To: closer design team
Subject: kick-off, surface-mounted door closer

Contractors fitting out offices, schools and clinics keep asking us for one closer that suits most interior doors and doesn't stick out into the room. We need a door closer that screws to the pull side of the door and to the frame above it. Plan for 50,000 a year.

**Doors**
- Leaves are 850 to 950 mm wide and weigh up to 60 kg. They may drop 2 mm in service.
- The butt hinges have their pin 19 mm in front of the door's face. Frame and door faces are flush.
- Fixing is by No. 12 or M5 pan head screws.
- The same closer must fit left- and right-hand doors, with no extra pieces.

**Behaviour**
- Power is set on site, up to size 3 of EN 1154: 18 N m at the latch after friction.
- At its lowest setting, a 914 mm door opens to 90 degrees with no more than 22 N at the latch edge.
- The door can swing to 180 degrees.
- Closing from 90 to 12 degrees can be slowed to 5 s or more at 20 °C. The speed over the last stretch, somewhere within the final 20 degrees, is set separately.
- A door that is flung open is cushioned by 80 degrees. Nobody should feel the cushion below 55.
- Forcing the door shut, or flinging it open, must not break anything.

**Room and mass, door shut**
- At most 700 mm long, 65 mm out from the door, and 150 mm high over everything on door and frame.
- Nothing reaches past the latch edge of an 850 mm leaf.
- At most 4.5 kg.

**Life**
- 500,000 cycles, as in EN 1154.
- Indoors, 0 to 40 °C, without soiling door or floor.

Processes and suppliers are open.

The designer's answer:

The hard numbers pull against each other. Size 3 wants 18 N m at the latch after friction, yet the lowest setting must let a 914 mm door open with 22 N. I need a spring with a wide range of preload, oil to govern the speed, and a linkage that helps most when the door is nearly shut.

**An arm that stays within 65 mm**

The usual two-link arm loses at once: on the pull side its elbow stands far out into the room when the door is shut. I use a single arm, with a roller that runs in a track on the frame.

The spindle sits 260 mm from the hinge pin and the arm is 455 mm long. At the latch the arm turns 1 + 260/455 = 1.57 degrees for each degree of door, and the closing moment grows by that factor. The roller runs 2 × 260 = 520 mm, so the track is 622 long. A spindle at 200 mm would shorten the track, but the factor falls to 1.44 and full power from 23.9 to 21.9 N m; with a quarter lost to friction that leaves 16.4. An arm of 300 mm would lean 61 degrees at a right-angled door and press the roller more than two and a half times as hard.

**Springs and pinion**

A rack cut in a piston turns the spindle's pinion. A cam would be the alternative, but in a 28.6 mm bore, round a 14 mm shaft, it has about 7 mm of lift against the rack's 28, so it needs nearly four times the spring force.

The pinion has 12 teeth of module 1.5, a pitch radius of 9 mm. Two nested springs push the piston. Gd⁴/8D³n, with G at 81.5 GPa, gives 30.3 N/mm for the outer (5.2 wire) and 10.6 for the inner (3.0 wire). A collar on an M6 screw moves their far end by 25 mm, so the preload runs from 670 to 1,690 N. At the latch that is 1,690 × 0.009 × 1.57 = 23.9 N m at most and 9.5 at least. The outer spring alone would give 18.1, with nothing over for friction; eleven teeth would give 21.9, which is too little as well.

At full power and 180 degrees the springs push with 2,850 N. Their plain shear stress, 8FD/πd³, is then 876 and 897 MPa. That demands chrome-silicon spring steel, peened and preset, wound in opposite hands.

**What the oil does**

The piston splits the oil into a spring chamber, an end chamber and the pinion's space between them. A check ball in each head refills the chamber that grows. As the door opens, oil leaves the spring chamber by a free port. The piston begins to cover that port at 60 degrees and shuts it at 73; the rest must pass the backcheck valve. On closing, oil goes through the sweep valve until, 11 to 15 degrees from shut, the piston covers the sweep port and its window opens the latch port.

Port edges would cut a piston seal, so the piston is bare and runs with 0.03 mm of play. That settles the body's material. Aluminium would open the gap by 28.6 × 11×10⁻⁶ × 20 = 0.006 mm between 20 and 40 °C, and leakage rises with the cube: 1.8 times, just as the oil thins. Cast iron grows nearly as steel does.

Abuse is met by a sprung relief ball in each head, set to 27 bar in backcheck and 76 bar in closing. The worst spindle load is a door flung to 180 degrees at full power: 2.7 MPa × 641 mm² + 2,850 N = 4,580 N on the rack, or 41 N m. I design the body for 90 bar.

**Making 50,000 a year**

The body is sand cast round a core, milled on six sides, bored and honed. It is only 150 long, since only the piston needs a honed bore; the springs sit in a threaded steel tube. Carrying the body's section on over the springs would weigh some 1.6 kg more and break the mass limit. One bore runs right through for both bearing nuts, which keeps the bearings in line. Each oil gallery is one drilling under 14 diameters deep, shut by a pressed ball.

Piston and pinion are case-hardened 16MnCr5, ground where they run. On the 21 mm wide rack, 41 N m makes about 1,600 MPa of flank pressure at the pitch line. The pinion has a square at each end, so the body can be turned over for the other hand; a cap hides the spare one.

End and tube plugs, nuts, adjusting screw and roller stud are cold formed. Valve stems and relief seats are turned brass, and the spring collar is sintered. The track is extruded 6063. Cover, cap and track plug are moulded ABS, the roller acetal; the cover's notches open toward the door and are alike above and below.

In the arm, a forged hub carries an 18 × 8 tube, and a 15 × 5 bar slides in it to a forged tip. One screw in a row of nine holes sets the length; my figures are for the longest, 455. At the seam the hub's 15.4 × 5.4 tenon sees 33.6 N m / 204 mm³ = 165 MPa, which S355 bears.

I buy the needle bearings, washers, balls, pins, clips, screws, fill plug and eleven O-rings.

Assembly starts with the pressed balls and end plug. The piston follows with its valves fitted, then the pinion through the piston's window, thrust washers and nuts. Collar, adjuster, tube plug and springs go into the tube, which is screwed home under a press with the collar wound right back. Valves and circlips come next, then oil under vacuum. About 0.1 litre expands by 0.0007 × 40 × 100 = 2.8 cm³ over 40 K, so 4 cm³ of air stays in. The arm, track, cover and cap go on at the door.

**Against the brief**

- Size 3, for leaves up to 950 mm and 60 kg: to be tested. Full power gives 23.9 N m before friction, so losses must stay under a quarter.
- Opening force: to be tested. The peak, near 60 degrees, is 1,247 N × 0.009 × 1.32 = 14.8 N m, or 16 N at the edge; I expect about 20 with friction.
- Swing: 180 degrees only where the wall stands 25 mm behind the frame's face. Beside a flush wall the cover would touch, so the door stop goes at 170: missed there. Anything deeper than 2 × 19 = 38 mm touches such a wall, so release waits for the buyer's answer: is 170 degrees enough there, or can those doors have hinges with the pin 32 mm out?
- Cushion and latch zone: met, at 60 to 73 degrees and 11 to 15 degrees.
- Slow closing: to be tested. At the widest limits the piston's play is 0.058 mm; I still estimate over 7 s.
- Both hands: met, though on doors of the other hand the track's plugged end lies toward the hinge and its open end toward the latch. Screws: met, with 5.8 mm holes.
- Door drop: met in steady opening, not yet shown for a door that is flung open. The roller stands 4.2 mm above the track's lips, and the spindle's end float can take 0.25 of that, which leaves 3.95 mm. The drop takes 2 and the arm's own weight about 0.4. At 90 degrees and full power the roller also pulls along the arm with 35 N, 23.5 mm above the bar, and bends it down by about 0.9: 3.3 in all. In a flung door the cushion's 27 bar raises that pull to 59 N and the bend to about 1.5, so 3.9 is used, too close for estimates. Before release I must work out the bend together with the spindle's tilt in its bearings, and lengthen the stud's hexagon if they need more. With 2 mm less hexagon on the roller stud, 1.95 would be left, too little for the drop alone. The gap below the track's ribs is 1.3.
- Room: met, at 624 × 58.5 × 133 mm. The track ends 747 mm from the hinge pin, short of the latch edge.
- Mass: estimated at 3.9 kg, to be weighed.
- Leaks, and running from 0 to 40 °C: to be tested.
- Abuse: to be tested. A relief spring 0.3 mm out moves its setting by 6%, and pressing in the seat can raise it by 4%.
- 500,000 cycles: to be tested. The springs should last at 90 degrees and full power, but not if every stroke goes to 180, and never in plain wire. I estimate up to 1,960 MPa on the tooth flanks and 1,020 at the rack's roots under the worst abuse; hardened steel bears that for this life, not for ever.
- Volume: every made piece has a process fit for 50,000 a year; capacity is not yet checked.

Two risks stay in the body. The pressed balls may overstress the iron round them, so first articles get a crack check at the ball seats. The two galleries, each nearly 14 diameters deep, need a jig and pecking.

design.py (build123d, millimetres) builds the pieces and their assembly, and ends with product, the parts list, where each made piece names the folder of its shop programs. Its other words: bodies: what moves as one, the first standing still; joins: how the copies of a body hold; joints: a tree, each at 0 in the pose drawn; holds_by: the pair that keeps a setting, or hand, or load; flexible: thin and springy; stops: copies that meet at the end of a range; loops: pins that close a linkage; couples: gears, screws, belts and cables; springs: their two ends; order: each copy with the way it comes from, and how far; show: about six seconds of the product at work; stands: false if it is held, hung or bolted down; mounted: what a wall, door or bench holds; along: threaded on before the wire is fixed; hosted: borne by the machine named in part_of; part_of: the larger machine; yearly: how many are made in a year; spec: the ratings, loads, sizes and flows of such a product; tolerances: datums, sizes and fits that matter, by piece. Part 1 of 2:

FILE: design.py
"""Surface door closer with a single arm and a slide track, on the pull side of a shut door whose face is y = 0."""
from math import acos, asin, cos, degrees, pi, radians, sin, sqrt, tan

from build123d import *


# Layout
SPINDLE_X, AXIS_Y, AXIS_Z = 174, -22, 48.5  # where spindle and cylinder cross
ARM_L, ARM_Z, TRACK_Z = 455, 91, 105
HINGE_X, HINGE_Y, SWING = SPINDLE_X + 260, -19, 180  # the pin of the door's 114 mm butt hinge

# Track, plug, roller and stud
TRACK_L, TRACK_W, TRACK_H, TRACK_WALL, TRACK_R = 622, 32, 28, 2.5, 0.5
LIP, RIB_Z, RIB_H = 1.5, 13, 2
TRACK_HOLES, TRACK_HOLE_Z, ACCESS_D = 600, 15, 12
FIXING_D, FIXING_HEAD = 5.8, 11.5  # for No. 12 (ASME B18.6.3) or M5 pan head screws into door and frame
STOPPER_L, STOPPER_WALL, PRONG_L, PRONG_T, BARB_X, BARB_H, BARB_HOLE = 12, 2, 15, 1.6, 10, 0.8, 6
ROLLER_D, ROLLER_H, ROLLER_WALL, ROLLER_PLAY = 26.5, 5, 2.5, 0.2  # it runs 4.2 above the lips, for a door that sags, and 1.3 below the ribs
STUD_AF, STUD_HEX, STUD_PIN, STUD_THREAD, STUD_TAIL, STUD_TIP = 10, 16.5, 6, 6, 8.5, 2.5
CLIP_GROOVE, CLIP_D, CLIP_T, CLIP_SLOT = 5, 11, 0.7, 0.75  # E-clip DIN 6799 5

# Arm, measured from the spindle
HUB_D, HUB_TOP_D, HUB_UP, HUB_RECESS, SEAM, FORGE_DRAFT = 29, 22, 9, 16, 82, 6
TENON_L, TENON_W, TENON_H, TENON_EDGE, WELD_HOLE, WELDS = 40, 15.4, 5.4, 0.8, 6, (7, 33)  # plug welds on the sleeve's neutral axis
SLEEVE_L, SLEEVE_W, SLEEVE_H, SLEEVE_WALL, SLEEVE_R = 220, 18, 8, 1.2, 2.5
BAR_L, BAR_W, BAR_H, BAR_R, BAR_HOLES, BAR_PITCH, LOCK_AT = 180, 15, 5, 1, 9, 9, 256
TIP_L, TIP_W, TIP_H, TIP_EYE, TIP_SINK = 47, 19, 9, 23, 7.5
SCREW, SCREW_CLEAR, WASHER_D, WASHER_HOLE, WASHER_T = 5, 5.5, 15, 5.3, 2  # M5 in arm and cap

# Cover and cap
COVER_L, COVER_H, COVER_DEPTH, COVER_WALL, COVER_R, COVER_RIGHT = 335, 54, 58.5, 1.6, 6, 110
FACET_W, FACET_DROP, FACET_R, NOTCH_W, DRAFT = 11, 4, 8, 39, 1
COVER_SCREW, COVER_SCREWS, COVER_SCREW_Y, COVER_SLOT, COVER_TAP_L = 3, 133, -6, 3.4, 7.5
CAP_H, CAP_BAND_D, CAP_STEP, CAP_CONE_D, CAP_END_D, CAP_WALL, CAP_RECESS = 24, 34, 12, 30, 26, 1.8, 11

# Body, about the crossing of its two bores
BODY_L, BODY_H, BODY_FRONT, FRONT_W, SLOPE_Y = 150, 48, 31.5, 34, 20.5
WAIST_X, WAIST_L, WAIST_H, PAD_H, PAD_W, CAST_STOCK, CAST_DRAFT = 26, 22, 41, 1.2, 10, 2, 1.5
BORE, FIXING_X, FIXING_Z, FIXING_SEAT = 28.6, (-44, 51), 38, 24
# Threaded mouths: thread, pitch, and the depths of seal bore, thread and tap drill
TUBE_MOUTH, PLUG_MOUTH, NUT_MOUTH = (35, 1.5, 5, 16, 18.5), (30, 1, 4.5, 13, 14.5), (26, 1, 3.5, 8, BODY_H / 2)
SEAL_PLAY = 0.4  # a seal bore is so much wider than its thread
LEAD_IN, LEAD_ANGLE, SEAL_LAND = 0.6, 30, 1.1  # a cone eases each O-ring into its bore, and the ring lies beyond it

# Oil passages: the backcheck gallery lies above the axis, the closing gallery below
PORT_Z, PORT_D, PORT_L = 12.5, 2.5, 26.5
VALVES = {"backcheck": (-54, PORT_Z), "sweep": (-17, -PORT_Z), "latch": (38.5, -PORT_Z)}
PORTS = {"free": (-37, PORT_Z), "inlet": (59, -PORT_Z)}
# The backcheck gallery's way back to the pinion is also the filling port, with a taper plug DIN 906 M8x1
FILL, FILL_THREAD, FILL_PITCH, FILL_TAP_L, FILL_PLUG_L, FILL_AF, FILL_PROUD = (-7, PORT_Z), 8, 1, 11, 8, 4, 1
# Each gallery is one drilling, under 14 diameters deep; a pressed ball shuts it, and the end plug's rim traps the larger one
PASSAGE_BALL, PASSAGE_D, GALLERY_BALL, GALLERY_D, BALL_TIGHT, BALL_SEAT_L = 5, 4.8, 7, 6.5, 0.03, 5
# End drilled from, y, z, last x, ball and drill
GALLERIES = [(-1, -18, PORT_Z, FILL[0] - 1, PASSAGE_BALL, PASSAGE_D), (1, -17, 1 - PORT_Z, VALVES["sweep"][0] + 2, GALLERY_BALL, GALLERY_D)]
VALVE_BORE, VALVE_BORE_L, VALVE_THREAD, VALVE_PITCH, VALVE_TAP_L, VALVE_ROOM_L = 8, 8.7, 5, 0.5, 15, 18
VALVE_MOUTH, VALVE_MOUTH_L, CIRCLIP_GROOVE, CIRCLIP_SLOT = 9, 2.3, 9.4, 0.9  # for a bore circlip DIN 472 9 x 0.8
CIRCLIP_T, CIRCLIP_B, CIRCLIP_LUG, CIRCLIP_HOLE, CIRCLIP_GAP = 0.8, 1.3, 2.5, 1, 2.6
STEM_HEAD, STEM_RELIEF, STEM_THREAD_END, STEM_L, NEEDLE_D, NEEDLE_TIP, NEEDLE_L, STEM_AF, STEM_SOCKET = 5, 1, 10.5, 18.5, 2.7, 2.1, 5, 3, 2.5
# Turns off the seat: in ISO VG 32 oil the door sweeps shut in about 6 s and latches in under 1 s
VALVE_OPEN, VALVE_TURNS = {"backcheck": 2, "sweep": 0.8, "latch": 1}, 3
STEM_SEAL, ADJUSTER_SEAL = -4, -5.5  # where their O-ring grooves begin
STEM_GROOVE, THIN_CORD, THIN_GROOVE_W, THICK_CORD, THICK_GROOVE_W = 5.6, 1.5, 2.2, 2, 3

# Pinion and piston, with stub teeth
MODULE, TEETH, SHIFT, ADDENDUM, PRESSURE_ANGLE, BACKLASH, GEAR_W = 1.5, 12, 0.3, 0.8, 20, 0.08, 26.5
JOURNAL, SPINDLE_END, SQUARE_FROM, SQUARE, SQUARE_D, SPINDLE_NECK, SPINDLE_TAP, SPINDLE_DRILL = 13.99, 43, 32, 10.5, 13.8, 13, 12, 15
HUB_SQUARE = SQUARE + 0.05
PISTON_D, PISTON_FROM, WINDOW_FROM, WINDOW_TO, PISTON_TO = 28.57, -22, -13, 41, 55.5  # the window's ends uncover the sweep and latch ports
WINDOW_BACK, WINDOW_R, RACK_GAPS, RACK_ROOT_R = 11, 2, range(-1, 8), 0.3 * MODULE
# Each head has a nose with a check valve and a relief valve, both within the bore of the inner spring
NOSE_D, NOSE_L, NOSE_VALVES, POCKET_D, POCKET_L, BALL_D, CHECK_D, PIN_D, PIN_L, PIN_IN = 16.8, 7, 3.1, 4.5, 7.5, 4, 2.5, 2, 14, 2.5

# The relief valves open toward the pinion: at 27 bar in backcheck, at 76 bar if the door is forced shut
RELIEF_BALL, RELIEF_POCKET, RELIEF_OUTLET = 3, 3.5, 2
RELIEF_SEAT_D, RELIEF_SEAT_L, RELIEF_SEAT_HOLE, RELIEF_BORE, RELIEF_BORE_L = 4.58, 3, 1.5, 4.5, 3.1
RELIEF_SPRINGS, RELIEF_FREE, RELIEF_FITTED = {"Backcheck": (3.2, 0.35, 7), "Closing": (3.2, 0.5, 12)}, 14, 9

# Bearing nuts, with drawn cup needle bearings HK1412 and thrust washers
BEARING_BORE, BEARING_OD, BEARING_L, BEARING_NEEDLE, BEARING_N, BEARING_WALL = 14, 20, 12, 2, 19, 1
BEARING_SEAT = 19.97  # a press fit for the cup
SPIGOT_D, SPIGOT_L = 24.99, 2.5  # both nuts centre in the one cross bore, which keeps the bearings in line
NUT_FROM, NUT_TO, NUT_AF, NUT_FLANGE, NUT_FLANGE_T, NUT_GROOVE, NUT_LIP, GLAND_D, GLAND_L, BEARING_SUNK = 14.5, 31, 24, 29.5, 2, 24, 14.3, 17.3, 2.8, 0.2
THRUST_D, THRUST_HOLE, THRUST_T = 22, 14.1, 1  # they leave the spindle 0.5 of end float

# Spring tube, plugs, adjuster and springs
TUBE_L, TUBE_BORE, TUBE_NOSE, TUBE_THREAD_END, TUBE_GROOVE = 162, 29, 5.5, 14, 32.2
PLUG_L, PLUG_HEAD, PLUG_HEAD_D, PLUG_GROOVE, PLUG_AF, PLUG_SOCKET, PLUG_HEX, PLUG_HEX_H = 11, 5, 35, 27.2, 17, 8, 34, 3
ADJUSTER, ADJUSTER_PITCH, ADJUSTER_AF, ADJUSTER_SOCKET, FLANGE_D, FLANGE_T, FLANGE_SUNK, PEEN_D, PEEN_T = 6, 1, 4, 3.5, 14, 2.5, 2, 7.5, 1.2
RING_GROOVE, RING_B, RING_LUG, RING_HOLE, RING_GAP, RING_EDGE = 7.6, 1.5, 3.2, 1.2, 1.8, 0.9  # a shaft circlip DIN 471 8 x 0.8 keeps the adjuster in
RING_ROOM, RING_SUNK = 15, 2
COLLAR_STEPS = [(28.5, 3), (NOSE_D, 8), (9.6, 11)]  # diameter and height: each spring stands on one step and is centred by the next
COLLAR_RELIEF_D, COLLAR_RELIEF, COLLAR_NOTCH = 6.4, 2, 5
ADJUST, ADJUSTED = 25, 19  # the collar's travel gives 9.5 to 24 N m at the latch, before friction; it is set to 20.5, for size 3 of EN 1154
OUTER_SPRING, INNER_SPRING, OUTER_FREE, INNER_FREE = (27.9, 5.2, 21), (16.3, 3, 33), 199, 184

# Worked out
PITCH_R = MODULE * TEETH / 2
TIP_R, ROOT_R = PITCH_R + MODULE * (ADDENDUM + SHIFT), PITCH_R - MODULE * (1.25 - SHIFT)
RACK_Y = -PITCH_R - MODULE * SHIFT
RACK_TOP = RACK_Y + MODULE * ADDENDUM
ARM_TURN = -degrees(asin((-TRACK_W / 2 - AXIS_Y) / ARM_L))
PISTON_X = radians(ARM_TURN) * PITCH_R
HUB_DOWN = ARM_Z - AXIS_Z - SQUARE_FROM
HUB_FLOOR = SPINDLE_END - SQUARE_FROM - HUB_DOWN + 0.5  # the washer clamps the hub, clear of the spindle's end
BAR_HOLE_X = [ARM_L - TIP_L - LOCK_AT - k * BAR_PITCH for k in range(BAR_HOLES)]
STUD_CLIP = STUD_HEX + ROLLER_H + 2 * ROLLER_PLAY
NUT_SEAL, PLUG_SEAL = BODY_H / 2 - SEAL_LAND - THIN_GROOVE_W, -SEAL_LAND - THICK_GROOVE_W  # where their O-ring grooves begin
(COLLAR_D, OUTER_SEAT), (_, INNER_SEAT), (_, COLLAR_T) = COLLAR_STEPS
ADJUSTER_STEM, ADJUSTER_END = PLUG_HEX_H + PLUG_L - FLANGE_SUNK, FLANGE_T + ADJUST + COLLAR_T
TUBE_X = TUBE_MOUTH[4] - BODY_L / 2
ADJUSTER_X = TUBE_X - TUBE_L + PLUG_L - FLANGE_SUNK
COLLAR_X = ADJUSTER_X + FLANGE_T + ADJUSTED
OUTER_L, INNER_L = PISTON_X + PISTON_FROM - COLLAR_X - OUTER_SEAT, PISTON_X + PISTON_FROM - NOSE_L - COLLAR_X - INNER_SEAT
POINT = tan(radians(31)) / 2  # length of a drill's point, in diameters
SEAT_DEPTH = VALVE_ROOM_L + POINT * (VALVE_THREAD - VALVE_PITCH - PORT_D)
STEM_SUNK = SEAT_DEPTH - STEM_L + NEEDLE_L * (PORT_D - NEEDLE_TIP) / (NEEDLE_D - NEEDLE_TIP)  # when shut
CIRCLIP_IN = STEM_SUNK - VALVE_TURNS * VALVE_PITCH - CIRCLIP_T  # it stops the stem with the O-ring still in its bore
BALL_IN = POCKET_L + POINT * (POCKET_D - CHECK_D) - sqrt(BALL_D**2 - CHECK_D**2) / 2
BALL_LIFT = BALL_IN - PIN_IN - (PIN_D + BALL_D) / 2
RELIEF_BALL_IN = RELIEF_BORE_L + sqrt(RELIEF_BALL**2 - RELIEF_SEAT_HOLE**2) / 2
RELIEF_SPRING_IN = [RELIEF_BALL_IN + sqrt(RELIEF_BALL**2 - (outside - 2 * wire) ** 2) / 2 for outside, wire, _ in RELIEF_SPRINGS.values()]
# Side, face, length to the window, and depth of the relief pocket
NOSES = [(end, x + end * NOSE_L, NOSE_L + abs(x - window), spring + RELIEF_FITTED)
         for end, x, window, spring in zip((-1, 1), (PISTON_FROM, PISTON_TO), (WINDOW_FROM, WINDOW_TO), RELIEF_SPRING_IN)]
UP, DOWN = (Align.CENTER, Align.CENTER, Align.MIN), (Align.CENTER, Align.CENTER, Align.MAX)


def revolved(profile, mode=Mode.ADD, axis=Axis.Z):
    """A solid of revolution from (diameter, place along the axis) corners."""
    with BuildPart() as solid:
        with BuildSketch(Plane.XZ):
            Polygon(*[(d / 2, z) if axis == Axis.Z else (z, d / 2) for d, z in profile], align=None)
        revolve(axis=axis)
    return add(solid.part, mode=mode)


def drill(at, along, *steps, point=True):
    """A stepped hole of (diameter, depth) steps, or cones that narrow to a third size; the last one ends in a drill's point, or flat."""
    profile, top = [(0, 0)], 0
    for d, depth, *narrow in steps:
        profile += [corner for corner in ((d, top), (min([d, *narrow]), depth)) if corner != profile[-1]]
        top = depth
    with BuildPart() as hole:
        revolved([*profile, (0, top + point * POINT * steps[-1][0])])
    add(hole.part.moved(Plane(at, z_dir=along).location), mode=Mode.SUBTRACT)


def hexagon(af, z0, z1, mode=Mode.ADD):
    with BuildPart() as prism:
        with BuildSketch(Plane.XY.offset(z0)):
            RegularPolygon(af / 2, 6, major_radius=False)
        extrude(amount=z1 - z0)
    add(prism.part, mode=mode)


def groove(d, z, width):
    """Cuts a groove down to the diameter d, from z upward."""
    revolved([(d, z), (d + 10, z), (d + 10, z + width), (d, z + width)], Mode.SUBTRACT)


def lead_in(d, top=0, wide=LEAD_IN):
    return d + 2 * wide, top + wide / tan(radians(LEAD_ANGLE)), d


def mouth(thread, pitch, seal_l, tap_l, drill_l):
    return [lead_in(thread + SEAL_PLAY), (thread + SEAL_PLAY, seal_l), (thread, tap_l)] + [(thread - pitch, drill_l)] * (drill_l > tap_l)


def ball_sunk(ball, hole):
    """The depth of a ball that is driven down to the step in its seat."""
    return BALL_SEAT_L - sqrt(ball**2 - hole**2) / 2


def track_section():
    out, wall, lip = TRACK_W / 2, TRACK_W / 2 - TRACK_WALL, TRACK_W / 2 - TRACK_WALL - LIP
    half = [(out, TRACK_H), (out, 0), (lip, 0), (lip, TRACK_WALL), (wall, TRACK_WALL), (wall, RIB_Z), (lip, RIB_Z),
            (lip, RIB_Z + RIB_H), (wall, RIB_Z + RIB_H), (wall, TRACK_H - TRACK_WALL)]
    with BuildSketch(Plane.YZ) as section:
        Polygon(*half, *[(-y, z) for y, z in reversed(half)], align=None)
        fillet(section.vertices(), TRACK_R)
    return section.sketch


def make_track():
    with BuildPart() as track:
        extrude(track_section(), TRACK_L / 2, both=True)
        for x in (-TRACK_HOLES / 2, TRACK_HOLES / 2):
            drill((x, -TRACK_W / 2, TRACK_HOLE_Z), (0, 1, 0), (ACCESS_D, TRACK_W - TRACK_WALL), (FIXING_D, TRACK_W))
        drill((BARB_X + BARB_HOLE / 2 - TRACK_L / 2, 0, TRACK_H), (0, 0, -1), (BARB_HOLE, TRACK_WALL))
    return track.part


def make_track_plug():
    """An end plate with a floor that lies on the lips and a prong that snaps into the track's roof."""
    roof, inside = TRACK_H - TRACK_WALL, TRACK_W / 2 - TRACK_WALL
    with BuildPart() as plug:
        with BuildSketch(Plane.XZ):
            Rectangle(STOPPER_WALL + 0.2, TRACK_H, align=(Align.MAX, Align.MIN))
        extrude(amount=TRACK_W / 2, both=True, taper=0.6)
        with BuildSketch(Plane.XZ):
            Polygon((-1, TRACK_WALL + 0.2), (STOPPER_L, TRACK_WALL), (STOPPER_L, TRACK_H / 2), (PRONG_L, TRACK_H / 2), (PRONG_L, roof), (-1, roof - 0.2), align=None)
            with Locations((0, TRACK_WALL + PRONG_T)):
                RectangleRounded(2 * PRONG_L, roof - TRACK_WALL - 2 * PRONG_T, 0.6, align=Align.MIN, mode=Mode.SUBTRACT)
        extrude(amount=inside - 0.3, both=True, taper=0.6)
        with BuildSketch(Plane.XZ):
            catch = BARB_X + 0.6
            Polygon((catch, roof - 1), (PRONG_L - 1, roof - 1), (PRONG_L - 1, roof - 0.2), (catch + 0.8, roof + BARB_H), (catch, roof + BARB_H), align=None)
        extrude(amount=1, both=True)
    return plug.part


def make_roller():
    bore, rim, edge = STUD_PIN + ROLLER_PLAY, ROLLER_D - 2 * ROLLER_WALL, ROLLER_H / 2
    hub, drafted = bore + 2 * ROLLER_WALL, ROLLER_D - 0.14
    with BuildPart() as roller:
        revolved([(bore, -edge), (drafted - 1, -edge), (drafted, 0.5 - edge), (ROLLER_D, edge - 0.5), (ROLLER_D - 1, edge), (bore, edge)])
        for side in (1, -1):
            web, face = side * ROLLER_WALL / 2, side * edge
            revolved([(hub, web), (rim, web), (rim + 0.5, face), (hub - 0.5, face)], Mode.SUBTRACT)
        fillet(roller.edges().filter_by(GeomType.CIRCLE).filter_by_position(Axis.Z, -ROLLER_WALL / 2, ROLLER_WALL / 2), 0.8)
    return roller.part


def make_roller_stud():
    top = STUD_CLIP + STUD_TIP
    with BuildPart() as stud:
        revolved([(0, -STUD_TAIL), (STUD_THREAD - 1.2, -STUD_TAIL), (STUD_THREAD, 0.6 - STUD_TAIL), (STUD_THREAD, 0), (STUD_PIN, 0),
                  (STUD_PIN, top - 0.4), (STUD_PIN - 0.8, top), (0, top)])
        hexagon(STUD_AF, 0, STUD_HEX)
        groove(CLIP_GROOVE, STUD_CLIP, CLIP_SLOT)
    return stud.part


def forged(outline, height, radius):
    """A flat forging: drafted both ways from the parting, with round edges."""
    with BuildPart() as half:
        extrude(outline, height / 2, taper=FORGE_DRAFT)
        fillet(half.edges().group_by(Axis.Z)[-1], radius)
        mirror(about=Plane.XY)
    return add(half.part)


def hub_forging():
    with BuildSketch() as shank:
        RectangleRounded(SEAM + TENON_L, SLEEVE_W, 3, align=(Align.MAX, Align.CENTER))
    with BuildPart() as hub:
        with BuildSketch(Plane.XZ) as bell:
            foot = HUB_D / 2 - HUB_DOWN * tan(radians(FORGE_DRAFT))
            Polygon((0, -HUB_DOWN), (foot, -HUB_DOWN), (HUB_D / 2, 0), (HUB_TOP_D / 2, HUB_UP), (0, HUB_UP), align=None)
            fillet(bell.vertices().filter_by(lambda v: v.X > 0 and abs(v.Y) > 1), 3)
        revolve(axis=Axis.Z)
        forged(shank.sketch, SLEEVE_H, 2)
    return hub.part


def make_arm_hub():
    with BuildSketch() as tenon:
        Rectangle(TENON_W, TENON_H)
        chamfer(tenon.vertices(), TENON_EDGE)
    with BuildPart() as hub:
        add(hub_forging())
        drill((0, 0, HUB_UP), (0, 0, -1), (HUB_RECESS, HUB_UP - HUB_FLOOR), point=False)
        Box(HUB_SQUARE, HUB_SQUARE, 2 * HUB_DOWN, mode=Mode.SUBTRACT)
        with BuildSketch(Plane.YZ.offset(-SEAM)):
            Circle(SLEEVE_W)
            add(tenon.sketch, mode=Mode.SUBTRACT)
        extrude(amount=-TENON_L, mode=Mode.SUBTRACT)
    return hub.part


def make_arm_sleeve():
    with BuildPart() as sleeve:
        with BuildSketch(Plane.YZ):
            RectangleRounded(SLEEVE_W, SLEEVE_H, SLEEVE_R)
            offset(amount=-SLEEVE_WALL, mode=Mode.SUBTRACT)
        extrude(amount=-SLEEVE_L)
        drill((SEAM - LOCK_AT, 0, -SLEEVE_H / 2), (0, 0, 1), (SCREW_CLEAR, SLEEVE_WALL))
        with Locations(*[(-x, 0) for x in WELDS]):  # the welds fill these
            Hole(WELD_HOLE / 2)
    return sleeve.part


def make_arm_bar():
    with BuildPart() as bar:
        with BuildSketch(Plane.YZ):
            RectangleRounded(BAR_W, BAR_H, BAR_R)
        extrude(amount=BAR_L)
        with Locations(*[(x, 0) for x in BAR_HOLE_X]):
            Hole(SCREW / 2)
    return bar.part


def tip_forging():
    with BuildSketch() as outline:
        with Locations((TIP_L / 2, 0)):
            RectangleRounded(TIP_L, TIP_W, 3)
        Circle(TIP_EYE / 2)
        fillet(outline.vertices().filter_by(lambda v: 0 < v.X < TIP_EYE / 2 - 1), 15)
    with BuildPart() as tip:
        forged(outline.sketch, TIP_H, 2)
    return tip.part


def make_arm_tip():
    with BuildPart() as tip:
        add(tip_forging())
        with Locations((0, 0, TIP_H / 2)):
            CounterSinkHole(STUD_THREAD / 2, TIP_SINK / 2, counter_sink_angle=90)
    return tip.part

def cover_form(inset):
    """The cover's outside, or the room within it: three facets in front, and draft all round."""
    with BuildPart() as form:
        with BuildSketch(Plane.XZ):
            with Locations((COVER_RIGHT - COVER_L / 2, 0)):
                Rectangle(COVER_L - 2 * inset, COVER_H - 2 * inset)
        extrude(amount=COVER_DEPTH, taper=DRAFT)
        with BuildSketch(Plane.YZ) as section:
            front = inset - COVER_DEPTH
            half = [(front, FACET_W / 2), (front + FACET_DROP, COVER_H / 2), (0, COVER_H / 2)]
            Polygon(*half, *[(y, -z) for y, z in reversed(half)], align=None)
            fillet(section.vertices().group_by(Axis.X)[0], FACET_R - inset)
        extrude(amount=COVER_L, both=True, mode=Mode.INTERSECT)
        rounds = [e for e in form.edges() if e.center().Y < -1 and not (e.length > COVER_L / 2 and abs(e.center().Z) < FACET_W)]
        fillet(rounds, COVER_R - inset)
    return form.part

def cover_notches():
    """For spindle and screws, open toward the door and alike above and below, so that the cover fits either hand."""
    with BuildPart() as notches:
        with BuildSketch():
            for x, y, width in [(0, AXIS_Y, NOTCH_W), *[(s * COVER_SCREWS / 2, COVER_SCREW_Y, COVER_SLOT) for s in (-1, 1)]]:
                with Locations((x, y)):
                    Circle(width / 2)
                    flare = -y * tan(radians(3))
                    Polygon((width / 2, 0), (width / 2 + flare, -y), (-width / 2 - flare, -y), (-width / 2, 0), align=None)
        extrude(amount=COVER_H / 2 + 1, both=True)
    return notches.part


def make_cover():
    with BuildPart() as cover:
        add(cover_form(0))
        add([cover_form(COVER_WALL), cover_notches()], mode=Mode.SUBTRACT)
    return cover.part


def make_spindle_cap():
    seat, web = AXIS_Z - SPINDLE_END, AXIS_Z - SPINDLE_END - CAP_WALL
    with BuildPart() as cap:
        with BuildSketch(Plane.XZ) as section:
            band, cone, end, recess, w = CAP_BAND_D / 2, CAP_CONE_D / 2, CAP_END_D / 2, CAP_RECESS / 2, CAP_WALL
            Polygon((SCREW_CLEAR / 2, web), (recess, web), (recess + 0.3, 0), (end, 0), (cone, CAP_STEP - 1), (band - 0.5, CAP_STEP), (band, CAP_H),
                    (band - w, CAP_H), (band - 0.5 - w, CAP_STEP + 1), (cone - w, CAP_STEP - 0.2), (end - w + 0.3, w), (recess + w + 0.3, w),
                    (recess + w, seat), (SCREW_CLEAR / 2, seat), align=None)
            for corner, radius in [((end, 0), 3), ((end - w, w), 3 - w), ((band, CAP_STEP), 1), ((recess + w, w), 0.8), ((recess, web), 0.5)]:
                fillet(section.vertices().sort_by_distance(corner)[0], radius)
        revolve(axis=Axis.Z)
    return cap.part


def body_casting():
    """The iron as it leaves the sand, without its core: parted at the bore's axis, with stock on all six sides."""
    back, front, side = CAST_STOCK - AXIS_Y, BODY_FRONT + CAST_STOCK, BODY_H / 2 + PAD_H + CAST_STOCK
    with BuildPart() as casting:
        with BuildSketch() as plan:
            Rectangle(BODY_L + 2 * CAST_STOCK + 1, 2 * side)
            with Locations(*[Rot(0, 0, turn) * Pos(x, -side) for turn in (0, 180) for x in (-WAIST_X, WAIST_X)]):
                Trapezoid(WAIST_L, side - WAIST_H / 2, 55, align=(Align.CENTER, Align.MIN), mode=Mode.SUBTRACT)
            fillet(plan.vertices(), 4)
        extrude(amount=front, taper=CAST_DRAFT)
        mirror(about=Plane.XY)
        with BuildSketch(Plane.YZ) as section:
            half = [(FRONT_W / 2, front), (side, SLOPE_Y), (side, -back)]
            Polygon(*half, *[(-x, y) for x, y in reversed(half)], align=None)
            fillet(section.vertices().group_by(Axis.Y)[-1], 3)
        extrude(amount=BODY_L, both=True, mode=Mode.INTERSECT)
    return casting.part.rotate(Axis.X, 90)


def make_body():
    front, into = -BODY_FRONT, (0, 1, 0)
    with BuildPart() as milled:  # all round, with pads for the cover
        with Locations((0, (front - AXIS_Y) / 2, 0)):
            Box(BODY_L, BODY_FRONT - AXIS_Y, BODY_H)
        with Locations(*[(side * (BODY_L / 2 + WAIST_X) / 2, -AXIS_Y - PAD_W / 2, 0) for side in (-1, 1)]):
            Box(BODY_L / 2 - WAIST_X, PAD_W, BODY_H + 2 * PAD_H)
    with BuildPart() as body:
        add(body_casting())
        add(milled.part, mode=Mode.INTERSECT)
        Cylinder(BORE / 2, BODY_L, rotation=(0, 90, 0), mode=Mode.SUBTRACT)
        drill((-BODY_L / 2, 0, 0), (1, 0, 0), *mouth(*TUBE_MOUTH), point=False)
        drill((BODY_L / 2, 0, 0), (-1, 0, 0), *mouth(*PLUG_MOUTH), point=False)
        for side in (1, -1):
            drill((0, 0, side * BODY_H / 2), (0, 0, -side), *mouth(*NUT_MOUTH), point=False)
            for x in (-COVER_SCREWS / 2, COVER_SCREWS / 2):
                drill((x, COVER_SCREW_Y - AXIS_Y, side * (BODY_H / 2 + PAD_H)), (0, 0, -side), (COVER_SCREW, COVER_TAP_L), (COVER_SCREW - 0.5, COVER_TAP_L + 1.5))
            for x in FIXING_X:
                drill((x, front, side * FIXING_Z / 2), into, (FIXING_HEAD, BODY_FRONT - FIXING_SEAT), (FIXING_D, BODY_FRONT - AXIS_Y))
        for end, y, z, last, ball, d in GALLERIES:
            drill((end * BODY_L / 2, y, z), (-end, 0, 0), (ball - BALL_TIGHT, BALL_SEAT_L), (d, BODY_L / 2 - end * last))
        for x, z in PORTS.values():
            drill((x, front, z), into, (PASSAGE_BALL - BALL_TIGHT, BALL_SEAT_L), (PASSAGE_D, BALL_SEAT_L + 1))
        drill((FILL[0], front, FILL[1]), into, (FILL_THREAD, FILL_TAP_L), (FILL_THREAD - FILL_PITCH, FILL_TAP_L + 1.5))
        for x, z in VALVES.values():
            drill((x, front, z), into, (VALVE_MOUTH, CIRCLIP_IN), (CIRCLIP_GROOVE, CIRCLIP_IN + CIRCLIP_SLOT), (VALVE_MOUTH, VALVE_MOUTH_L),
                  lead_in(VALVE_BORE, VALVE_MOUTH_L, (VALVE_MOUTH - VALVE_BORE) / 2), (VALVE_BORE, VALVE_BORE_L), (VALVE_THREAD, VALVE_TAP_L), (VALVE_THREAD - VALVE_PITCH, VALVE_ROOM_L))
        for x, z in [*VALVES.values(), *PORTS.values(), FILL]:
            drill((x, front, z), into, (PORT_D, PORT_L))
    return body.part


def stem_profile():
    head, neck = VALVE_BORE - 0.1, VALVE_THREAD - 1
    return [(NEEDLE_TIP, -STEM_L), (NEEDLE_D, NEEDLE_L - STEM_L), (NEEDLE_D, -STEM_THREAD_END), (neck, -STEM_THREAD_END), (VALVE_THREAD, 0.5 - STEM_THREAD_END),
            (VALVE_THREAD, -STEM_HEAD), (head - 0.6, -STEM_HEAD), (head, 0.3 - STEM_HEAD), (head, 0)]


def make_valve_stem():
    with BuildPart() as stem:
        revolved([(0, -STEM_L), *stem_profile(), (0, 0)])
        groove(STEM_GROOVE, STEM_SEAL, THIN_GROOVE_W)
        groove(VALVE_THREAD - 1, -STEM_HEAD - STEM_RELIEF, STEM_RELIEF)
        drill((0, 0, 0), (0, 0, -1), (STEM_AF, STEM_SOCKET + 0.5))
        hexagon(STEM_AF, -STEM_SOCKET, 0, Mode.SUBTRACT)
    return stem.part


def spindle_profile():
    """From the end to the gear; the O-ring clears the square's shoulder and climbs the cone behind it."""
    return [(SQUARE_D - 1, SPINDLE_END), (SQUARE_D, SPINDLE_END - 0.5), (SQUARE_D, SQUARE_FROM + 1), (SPINDLE_NECK, SQUARE_FROM), (JOURNAL, SQUARE_FROM - 1), (JOURNAL, GEAR_W / 2)]


def make_pinion():
    base, angle = PITCH_R * cos(radians(PRESSURE_ANGLE)), radians(PRESSURE_ANGLE)
    thick = MODULE * (pi / 2 + 2 * SHIFT * tan(angle)) - BACKLASH
    flank = []
    for k in range(6):  # an involute, from base circle to tip
        r = base + (TIP_R - base) * k / 5
        half = thick / (2 * PITCH_R) + tan(angle) - angle - tan(acos(base / r)) + acos(base / r)
        flank.append((r * cos(half), r * sin(half)))
    with BuildSketch() as tooth:
        with BuildLine():
            Spline(*flank)
            Line(flank[0], (ROOT_R - 0.5, flank[0][1]))
            mirror(about=Plane.XZ)
            Line((ROOT_R - 0.5, flank[0][1]), (ROOT_R - 0.5, -flank[0][1]))
            ThreePointArc(flank[-1], (TIP_R, 0), (flank[-1][0], -flank[-1][1]))
        make_face()
    with BuildPart() as pinion:
        with BuildSketch():
            Circle(ROOT_R)
            with PolarLocations(0, TEETH):
                add(tooth.sketch)
        extrude(amount=GEAR_W / 2, both=True)
        for side in (1, -1):
            revolved([(d, side * z) for d, z in [(0, SPINDLE_END), *spindle_profile(), (0, GEAR_W / 2)]])
            with BuildSketch(Plane.XY.offset(side * SQUARE_FROM)):
                Circle(JOURNAL)
                Rectangle(SQUARE, SQUARE, mode=Mode.SUBTRACT)
            extrude(amount=side * (SPINDLE_END - SQUARE_FROM), mode=Mode.SUBTRACT)
            drill((0, 0, side * SPINDLE_END), (0, 0, -side), (SCREW, SPINDLE_TAP), (SCREW - 0.8, SPINDLE_DRILL))
    return pinion.part


def rack_gaps():
    """The corners of the rack's tooth gaps, in order along x."""
    lean, pitch = tan(radians(PRESSURE_ANGLE)), pi * MODULE
    top, root = (pitch / 4 + ADDENDUM * MODULE * lean, RACK_TOP), (pitch / 4 - MODULE * lean, RACK_Y - MODULE)
    return [(k * pitch + side * x, y) for k in RACK_GAPS for side, (x, y) in ((-1, top), (-1, root), (1, root), (1, top))]


def piston_window():
    """The window, with the rack along its front; the roots of the teeth are rounded."""
    with BuildSketch() as window:
        with Locations((WINDOW_FROM, RACK_TOP)):
            RectangleRounded(WINDOW_TO - WINDOW_FROM, WINDOW_BACK - RACK_TOP, WINDOW_R, align=Align.MIN)
        Polygon(*rack_gaps(), (rack_gaps()[-1][0], 0), (rack_gaps()[0][0], 0), align=None)
        fillet(window.vertices().group_by(Axis.Y)[0], RACK_ROOT_R)
    return window.sketch


def piston_profile(d=PISTON_D):
    left, right = NOSES[0][1], NOSES[1][1]
    return [(NOSE_D - 0.6, left), (NOSE_D, left + 1), (NOSE_D, PISTON_FROM), (d - 1, PISTON_FROM), (d, PISTON_FROM + 0.5),
            (d, PISTON_TO - 0.5), (d - 1, PISTON_TO), (NOSE_D, PISTON_TO), (NOSE_D, right - 1), (NOSE_D - 0.6, right)]


def make_piston():
    with BuildPart() as piston:
        revolved([(0, NOSES[0][1]), *piston_profile(), (0, NOSES[1][1])], axis=Axis.X)
        extrude(piston_window(), PISTON_D, both=True, mode=Mode.SUBTRACT)
        for end, x, through, depth in NOSES:
            check, relief, inward = -end * NOSE_VALVES, end * NOSE_VALVES, (-end, 0, 0)
            drill((x, check, 0), inward, (POCKET_D, POCKET_L))
            drill((x, check, 0), inward, (CHECK_D, through))
            drill((x - end * PIN_IN, check, NOSE_D / 2), (0, 0, -1), (PIN_D, NOSE_D))
            drill((x, relief, 0), inward, (RELIEF_BORE, RELIEF_BORE_L - 0.5), (RELIEF_BORE - 0.2, RELIEF_BORE_L), (RELIEF_POCKET, depth), (RELIEF_OUTLET, through))
    return piston.part


def relief_seat_profile():
    return [(RELIEF_BORE - 0.3, RELIEF_SEAT_L), (RELIEF_BORE - 0.3, RELIEF_SEAT_L - 0.5), (RELIEF_SEAT_D, RELIEF_SEAT_L - 0.7), (RELIEF_SEAT_D, 0)]


def make_relief_seat():
    with BuildPart() as seat:
        revolved([(RELIEF_SEAT_HOLE, RELIEF_SEAT_L), *relief_seat_profile(), (RELIEF_SEAT_HOLE, 0)])
    return seat.part


def nut_bore():
    """From the inner end: lead-in, bearing seat, seal gland and lip."""
    gland = BEARING_SUNK + BEARING_L
    return [lead_in(BEARING_SEAT, wide=0.2), (BEARING_SEAT, gland), (GLAND_D, gland + GLAND_L), (NUT_LIP, NUT_TO - NUT_FROM)]


def nut_shank():
    """From the inner end: spigot and thread."""
    thread, start = NUT_MOUTH[0], NUT_FROM + SPIGOT_L
    return [(SPIGOT_D - 0.4, NUT_FROM), (SPIGOT_D, NUT_FROM + 0.2), (SPIGOT_D, start), (thread, start + 0.5), (thread, BODY_H / 2)]


def make_bearing_nut():
    seat = BODY_H / 2
    with BuildPart() as nut:
        hexagon(NUT_AF, seat, NUT_TO)
        revolved([(0, NUT_FROM), *nut_shank(), (NUT_FLANGE, seat), (NUT_FLANGE, seat + NUT_FLANGE_T), (0, seat + NUT_FLANGE_T)])
        groove(NUT_GROOVE, NUT_SEAL, THIN_GROOVE_W)
        drill((0, 0, NUT_FROM), (0, 0, 1), *nut_bore())
    return nut.part


def tube_profile():
    thread = TUBE_MOUTH[0]
    return [(thread - 2, 0), (thread - 2, TUBE_NOSE), (thread, TUBE_NOSE + 1), (thread, TUBE_L)]


def make_spring_tube():
    with BuildPart() as tube:
        revolved([(TUBE_BORE, 0), *tube_profile(), (TUBE_BORE, TUBE_L)])
        groove(TUBE_GROOVE, TUBE_THREAD_END, THICK_GROOVE_W)
        drill((0, 0, TUBE_L), (0, 0, -1), *mouth(*PLUG_MOUTH), point=False)
    return tube.part


def plug_shank():
    thread = PLUG_MOUTH[0]
    revolved([(0, -PLUG_L), (thread - 1.4, -PLUG_L), (thread, 0.7 - PLUG_L), (thread, 0), (0, 0)])
    groove(PLUG_GROOVE, PLUG_SEAL, THICK_GROOVE_W)


def make_end_plug():
    with BuildPart() as plug:
        Cylinder(PLUG_HEAD_D / 2, PLUG_HEAD, align=UP)
        chamfer(plug.edges().sort_by(Axis.Z)[-1], 0.8)
        plug_shank()
        hexagon(PLUG_AF, PLUG_HEAD - PLUG_SOCKET, PLUG_HEAD, Mode.SUBTRACT)
    return plug.part


def make_tube_plug():
    with BuildPart() as plug:
        hexagon(PLUG_HEX, 0, PLUG_HEX_H)
        plug_shank()
        drill((0, 0, -PLUG_L), (0, 0, 1), (FLANGE_D + 1, FLANGE_SUNK), lead_in(VALVE_BORE, FLANGE_SUNK), (VALVE_BORE, PLUG_L + PLUG_HEX_H))
        drill((0, 0, PLUG_HEX_H), (0, 0, -1), (RING_ROOM, RING_SUNK), point=False)
    return plug.part


def adjusting_screw(tip_d, tip_l):
    stem, neck, tip = VALVE_BORE - 0.1, ADJUSTER - 0.65 * ADJUSTER_PITCH, ADJUSTER_END + tip_l
    with BuildPart() as screw:
        revolved([(0, -ADJUSTER_STEM), (stem - 0.6, -ADJUSTER_STEM), (stem, 0.3 - ADJUSTER_STEM), (stem, 0), (FLANGE_D, 0), (FLANGE_D, FLANGE_T),
                  (neck, FLANGE_T), (neck, FLANGE_T + ADJUSTER_PITCH), (ADJUSTER, FLANGE_T + ADJUSTER_PITCH + 0.4), (ADJUSTER, ADJUSTER_END),
                  (tip_d, ADJUSTER_END), (tip_d, tip), (0, tip)])
        groove(STEM_GROOVE, ADJUSTER_SEAL, THIN_GROOVE_W)
        groove(RING_GROOVE, RING_EDGE - ADJUSTER_STEM, CIRCLIP_SLOT)
        hexagon(ADJUSTER_AF, -ADJUSTER_STEM, ADJUSTER_SOCKET - ADJUSTER_STEM, Mode.SUBTRACT)
    return screw.part


def make_adjusting_screw():
    """Its tip is peened over once the collar is on, and ends the collar's travel."""
    return adjusting_screw(PEEN_D, PEEN_T)


def collar_outline():
    with BuildSketch() as outline:
        Circle(COLLAR_D / 2)
        with PolarLocations(COLLAR_D / 2, 3):  # oil passes here
            Circle(COLLAR_NOTCH / 2, mode=Mode.SUBTRACT)
    return outline.sketch


def make_spring_collar():
    with BuildPart() as collar:
        extrude(collar_outline(), OUTER_SEAT)
        for d, height in COLLAR_STEPS[1:]:
            Cylinder(d / 2, height, align=UP)
        revolved([(0, 0), (COLLAR_RELIEF_D + 0.8, 0), (COLLAR_RELIEF_D, COLLAR_RELIEF), (0, COLLAR_RELIEF)], Mode.SUBTRACT)
        Hole(ADJUSTER / 2)
    return collar.part


def coil(size, length):
    outside, wire, _ = size
    with BuildPart() as spring:
        Cylinder(outside / 2, length, align=UP)
        Hole(outside / 2 - wire)
    return spring.part


def make_outer_spring():
    return coil(OUTER_SPRING, OUTER_L)


def make_inner_spring():
    return coil(INNER_SPRING, INNER_L)


def make_backcheck_relief_spring():
    return coil(RELIEF_SPRINGS["Backcheck"], RELIEF_FITTED)


def make_closing_relief_spring():
    return coil(RELIEF_SPRINGS["Closing"], RELIEF_FITTED)


def make_button_screw(d, length, af):
    with BuildPart() as screw:
        Cylinder(0.95 * d, 0.55 * d, align=UP)
        fillet(screw.edges().sort_by(Axis.Z)[-1], 0.46 * d)
        hexagon(af, 0.2 * d, d, Mode.SUBTRACT)
        Cylinder(d / 2, length, align=DOWN)
    return screw.part


def make_o_ring(bore, cord):
    with BuildPart() as ring:
        Torus((bore + cord) / 2, cord / 2)
    return ring.part


def make_ball(d=BALL_D):
    with BuildPart() as ball:
        Sphere(d / 2)
    return ball.part


def make_e_clip():
    with BuildPart() as clip:
        with BuildSketch():
            Circle(CLIP_D / 2)
            Circle(CLIP_GROOVE / 2, mode=Mode.SUBTRACT)
            Rectangle(CLIP_D, 0.82 * CLIP_GROOVE, align=(Align.MIN, Align.CENTER), mode=Mode.SUBTRACT)
        extrude(amount=CLIP_T)
    return clip.part

def make_bore_circlip():
    outer, across = CIRCLIP_GROOVE / 2, CIRCLIP_GAP / 2 + CIRCLIP_HOLE
    reach = outer - CIRCLIP_LUG + CIRCLIP_HOLE
    turn = asin(across / reach)
    with BuildPart() as ring:
        with BuildSketch():
            Circle(outer + CIRCLIP_B)
            with Locations((0, -0.2 * CIRCLIP_B)):
                Circle(outer - 0.8 * CIRCLIP_B, mode=Mode.SUBTRACT)
            with Locations(Rot(0, 0, degrees(turn)) * Pos(-CIRCLIP_GAP / 4, -outer)):
                Rectangle(2 * CIRCLIP_HOLE + CIRCLIP_GAP / 2, 2 * CIRCLIP_LUG)
            mirror(about=Plane.YZ)
            Circle(outer, mode=Mode.INTERSECT)
            Rectangle(CIRCLIP_GAP, 2 * outer, align=(Align.CENTER, Align.MAX), mode=Mode.SUBTRACT)
            with Locations(*[(side * across, -reach * cos(turn)) for side in (-1, 1)]):
                Circle(CIRCLIP_HOLE / 2, mode=Mode.SUBTRACT)
        extrude(amount=-CIRCLIP_T)
    return ring.part

def make_shaft_circlip():
    seat, across = RING_GROOVE / 2, RING_GAP / 2 + RING_HOLE
    with BuildPart() as ring:
        with BuildSketch():
            with Locations((0, 0.2 * RING_B)):
                Circle(seat + 0.8 * RING_B)
            Rectangle(RING_GAP + 4 * RING_HOLE, RING_ROOM, align=(Align.CENTER, Align.MAX))
            Circle(seat + RING_LUG, mode=Mode.INTERSECT)
            Circle(seat, mode=Mode.SUBTRACT)
            Rectangle(RING_GAP, RING_ROOM, align=(Align.CENTER, Align.MAX), mode=Mode.SUBTRACT)
            with Locations(*[(side * across, -sqrt((seat + RING_LUG - RING_HOLE) ** 2 - across**2)) for side in (-1, 1)]):
                Circle(RING_HOLE / 2, mode=Mode.SUBTRACT)
        extrude(amount=CIRCLIP_T)
    return ring.part


def make_fill_plug():
    with BuildPart() as plug:
        Cone(FILL_THREAD / 2 - FILL_PLUG_L / 64, FILL_THREAD / 2 + FILL_PLUG_L / 64, FILL_PLUG_L, align=DOWN)
        chamfer(plug.edges().filter_by(GeomType.CIRCLE), 0.6 * FILL_PITCH)
        hexagon(FILL_AF, -FILL_PLUG_L / 2, 0, Mode.SUBTRACT)
    return plug.part


def make_thrust_washer():
    with BuildPart() as washer:
        Cylinder(THRUST_D / 2, THRUST_T, align=DOWN)
        Hole(THRUST_HOLE / 2)
    return washer.part


def make_spring_pin():
    with BuildPart() as pin:
        Cylinder(PIN_D / 2, PIN_L, align=DOWN)
        chamfer(pin.edges().filter_by(GeomType.CIRCLE), 0.45, 0.2)
        Hole(PIN_D / 2 - 0.4)
        Box(0.24, PIN_D, PIN_L, align=(Align.CENTER, Align.MAX, Align.MAX), mode=Mode.SUBTRACT)
    return pin.part


def make_washer():
    with BuildPart() as washer:
        Cylinder(WASHER_D / 2, WASHER_T, align=UP)
        fillet(washer.edges().filter_by(GeomType.CIRCLE).sort_by(Axis.Z)[-1], 0.2 * WASHER_T)
        Hole(WASHER_HOLE / 2)
    return washer.part


def make_bearing_cup():
    with BuildPart() as cup:
        Cylinder(BEARING_OD / 2, BEARING_L)
        fillet(cup.edges().filter_by(GeomType.CIRCLE), 0.8 * BEARING_WALL)
        Cylinder(BEARING_OD / 2 - BEARING_WALL, BEARING_L - 2 * BEARING_WALL, mode=Mode.SUBTRACT)
        Cylinder(BEARING_BORE / 2 + 0.2 * BEARING_NEEDLE, BEARING_L, mode=Mode.SUBTRACT)
    return Pos(0, 0, BEARING_L / 2) * cup.part


def make_bearing_needles():
    middle, room = (BEARING_BORE + BEARING_NEEDLE) / 2, BEARING_L - 2 * BEARING_WALL
    with BuildPart() as needles:
        Cylinder(middle + 0.25 * BEARING_NEEDLE, room - 0.2)  # the cage
        Cylinder(middle - 0.2 * BEARING_NEEDLE, room, mode=Mode.SUBTRACT)
        with PolarLocations(middle, BEARING_N):
            Cylinder(BEARING_NEEDLE / 2 - 0.01, room - 0.4 * BEARING_NEEDLE - 0.6)
    return Pos(0, 0, BEARING_L / 2) * needles.part


# Places
TO_RIGHT, TO_LEFT, TO_FRONT, OVER = Rot(0, 90, 0), Rot(0, -90, 0), Rot(90, 0, 0), Rot(180, 0, 0)
TRACK = Pos(0, -TRACK_W / 2, TRACK_Z)
CLOSER = Pos(SPINDLE_X, AXIS_Y, AXIS_Z)
SPINDLE = CLOSER * Rot(0, 0, ARM_TURN)
PISTON = CLOSER * Pos(PISTON_X, 0, 0)
ARM = SPINDLE * Pos(0, 0, ARM_Z - AXIS_Z)
BAR_DROP = (SLEEVE_H - BAR_H) / 2 - SLEEVE_WALL  # the lock screw draws the bar onto the sleeve's floor
BAR = ARM * Pos(TIP_L - ARM_L, 0, -BAR_DROP)
STUD = BAR * Pos(-TIP_L, 0, TIP_H / 2)
NUTS = [CLOSER, CLOSER * OVER]
PLUGS = [CLOSER * Pos(BODY_L / 2, 0, 0) * TO_RIGHT, CLOSER * Pos(TUBE_X - TUBE_L, 0, 0) * TO_LEFT]
TUBE = CLOSER * Pos(TUBE_X, 0, 0) * TO_LEFT
POWER = CLOSER * Pos(ADJUSTER_X, 0, 0) * TO_RIGHT
COLLAR = CLOSER * Pos(COLLAR_X, 0, 0) * TO_RIGHT
STEMS = [CLOSER * Pos(x, STEM_SUNK - VALVE_OPEN[name] * VALVE_PITCH - BODY_FRONT, z) * TO_FRONT for name, (x, z) in VALVES.items()]
CHECKS = [PISTON * Pos(x - end * BALL_IN, -end * NOSE_VALVES, 0) for end, x, *_ in NOSES]
RELIEFS = [PISTON * Pos(x, end * NOSE_VALVES, 0) * Rot(0, -90 * end, 0) for end, x, *_ in NOSES]
FILLER = Pos(FILL[0], -BODY_FRONT, FILL[1]) * TO_FRONT
GALLERY_ENDS = [CLOSER * Pos(end * (BODY_L / 2 - ball_sunk(ball, d)), y, z) for end, y, z, _, ball, d in GALLERIES]
PASSAGE_BALLS = [GALLERY_ENDS[0], *[CLOSER * Pos(x, ball_sunk(PASSAGE_BALL, PASSAGE_D) - BODY_FRONT, z) for x, z in PORTS.values()]]
COVER_SEAT = COVER_H / 2 + (COVER_SCREW_Y + 0.95 * COVER_SCREW) * tan(radians(DRAFT))

if __name__ == "__main__":
    nut, cup, needles, stem, ball, pin, circlip = make_bearing_nut(), make_bearing_cup(), make_bearing_needles(), make_valve_stem(), make_ball(), make_spring_pin(), make_bore_circlip()
    spindle_screw, cover_screw = make_button_screw(SCREW, 12, 3), make_button_screw(COVER_SCREW, 8, 2)
    bearing_z = NUT_FROM + BEARING_SUNK
    assembly = Compound(children=[
        TRACK * make_track(),  # Track-1
        TRACK * Pos(-TRACK_L / 2, 0, 0) * make_track_plug(),  # Track plug-1
        CLOSER * make_body(),  # Body-1
        *[place * make_ball(PASSAGE_BALL) for place in PASSAGE_BALLS],  # Passage ball
        GALLERY_ENDS[1] * make_ball(GALLERY_BALL),  # Gallery ball-1
        PISTON * make_piston(),  # Piston-1
        *[place * ball for place in CHECKS],  # Check ball
        *[PISTON * Pos(x - end * PIN_IN, -end * NOSE_VALVES, PIN_L / 2) * pin for end, x, *_ in NOSES],  # Ball pin
        *[place * Pos(0, 0, RELIEF_BORE_L - RELIEF_SEAT_L) * make_relief_seat() for place in RELIEFS],  # Relief seat
        *[place * Pos(0, 0, RELIEF_BALL_IN) * make_ball(RELIEF_BALL) for place in RELIEFS],  # Relief ball
        RELIEFS[0] * Pos(0, 0, RELIEF_SPRING_IN[0]) * make_backcheck_relief_spring(),  # Backcheck relief spring-1
        RELIEFS[1] * Pos(0, 0, RELIEF_SPRING_IN[1]) * make_closing_relief_spring(),  # Closing relief spring-1
        SPINDLE * make_pinion(),  # Pinion-1
        *[place * Pos(0, 0, NUT_FROM) * make_thrust_washer() for place in NUTS],  # Thrust washer
        *[place * nut for place in NUTS],  # Bearing nut
        *[place * Pos(0, 0, bearing_z) * cup for place in NUTS],  # Bearing cup
        *[place * Pos(0, 0, bearing_z) * needles for place in NUTS],  # Bearing needles
        *[place * Pos(0, 0, bearing_z + BEARING_L + GLAND_L / 2) * make_o_ring(13.6, THICK_CORD) for place in NUTS],  # Spindle O-ring
        *[place * Pos(0, 0, NUT_SEAL + THIN_GROOVE_W / 2) * make_o_ring(23.5, THIN_CORD) for place in NUTS],  # Nut O-ring
        PLUGS[0] * make_end_plug(),  # End plug-1
        PLUGS[1] * make_tube_plug(),  # Tube plug-1
        *[place * Pos(0, 0, PLUG_SEAL + THICK_GROOVE_W / 2) * make_o_ring(26.5, THICK_CORD) for place in PLUGS],  # Plug O-ring
        TUBE * make_spring_tube(),  # Spring tube-1
        TUBE * Pos(0, 0, TUBE_THREAD_END + THICK_GROOVE_W / 2) * make_o_ring(31.5, THICK_CORD),  # Tube O-ring-1
        POWER * make_adjusting_screw(),  # Adjusting screw-1
        POWER * Pos(0, 0, RING_EDGE + CIRCLIP_SLOT - CIRCLIP_T - ADJUSTER_STEM) * make_shaft_circlip(),  # Adjuster circlip-1
        COLLAR * make_spring_collar(),  # Spring collar-1
        COLLAR * Pos(0, 0, OUTER_SEAT) * make_outer_spring(),  # Outer spring-1
        COLLAR * Pos(0, 0, INNER_SEAT) * make_inner_spring(),  # Inner spring-1
        *[place * stem for place in STEMS],  # Valve stem
        *[place * Pos(0, 0, STEM_SEAL + THIN_GROOVE_W / 2) * make_o_ring(5.3, THIN_CORD) for place in STEMS],  # Stem O-ring
        POWER * Pos(0, 0, ADJUSTER_SEAL + THIN_GROOVE_W / 2) * make_o_ring(5.3, THIN_CORD),  # Stem O-ring-4
        *[CLOSER * Pos(x, CIRCLIP_IN - BODY_FRONT, z) * TO_FRONT * circlip for x, z in VALVES.values()],  # Valve circlip
        CLOSER * FILLER * Pos(0, 0, FILL_PROUD) * make_fill_plug(),  # Fill plug-1
        ARM * make_arm_hub(),  # Arm hub-1
        ARM * Pos(-SEAM, 0, 0) * make_arm_sleeve(),  # Arm sleeve-1
        BAR * make_arm_bar(),  # Arm bar-1
        BAR * Pos(-TIP_L, 0, 0) * make_arm_tip(),  # Arm tip-1
        ARM * Pos(-LOCK_AT, 0, -SLEEVE_H / 2) * OVER * make_button_screw(SCREW, 6, 3),  # Lock screw-1
        STUD * make_roller_stud(),  # Roller stud-1
        STUD * Pos(0, 0, STUD_HEX + ROLLER_H / 2) * make_roller(),  # Roller-1
        STUD * Pos(0, 0, STUD_CLIP) * make_e_clip(),  # E-clip-1
        ARM * Pos(0, 0, HUB_FLOOR) * make_washer(),  # Arm washer-1
        ARM * Pos(0, 0, HUB_FLOOR + WASHER_T) * spindle_screw,  # Spindle screw-1
        Pos(SPINDLE_X, 0, AXIS_Z) * make_cover(),  # Cover-1
        *[Pos(SPINDLE_X + side * COVER_SCREWS / 2, COVER_SCREW_Y, AXIS_Z - COVER_SEAT) * OVER * cover_screw for side in (-1, 1)],  # Cover screw
        Pos(SPINDLE_X, AXIS_Y, 0) * make_spindle_cap(),  # Spindle cap-1
        SPINDLE * OVER * Pos(0, 0, SPINDLE_END + CAP_WALL) * spindle_screw,  # Spindle screw-2
    ])


def copies(name, count):
    return [f"{name}-{k + 1}" for k in range(count)]


def put(names, way=None, travel=0):
    return {"put": names.split(", "), **({"from": way, "travel": travel} if way else {})}


def made(name, material, finish, *threads, **more):
    return {name: {"folder": name.lower().replace(" ", "_"), "material": material, "finish": finish, **({"threads": threads} if threads else {}), **more}}


def threaded(male, d, pitch, start, end, at=Pos()):
    return {"male": male, "d": d, "pitch": pitch, "from": (at * Pos(0, 0, start)).position, "to": (at * Pos(0, 0, end)).position}


RIGHT, LEFT, FRONT, ABOVE, BELOW = [1, 0, 0], [-1, 0, 0], [0, -1, 0], [0, 0, 1], [0, 0, -1]
BEARING = {"bought": "drawn cup needle bearing HK1412, 14 x 20 x 12", "finish": "bright steel"}
ARM_PAINT, SILVER = "#74766a paint", "#a4a4a4 paint"
COLLAR_RANGE = [-ADJUSTED, ADJUST - ADJUSTED]
STEM_RANGE = {name: [-360 * turns, 360 * (VALVE_TURNS - turns)] for name, turns in VALVE_OPEN.items()}

product = {
    "name": "Slide-track door closer",
    "yearly": 50000,
    "part_of": "door and its frame",
    "stands": False,
    "mounted": ["Track-1", "Body-1"],  # on frame and door, by six screws that are left out
    "pieces": {  # the oil that fills body and tube is left out
        **made("Track", "aluminium 6063-T6", "#666a4c paint"),
        **made("Track plug", "ABS", "black plastic"),
        **made("Roller", "acetal (POM)", "black plastic"),
        **made("Roller stud", "cold-heading steel C10C", "zinc steel", threaded(True, STUD_THREAD, 1, -STUD_TAIL, -1)),
        **made("Arm hub", "structural steel S355", ARM_PAINT),
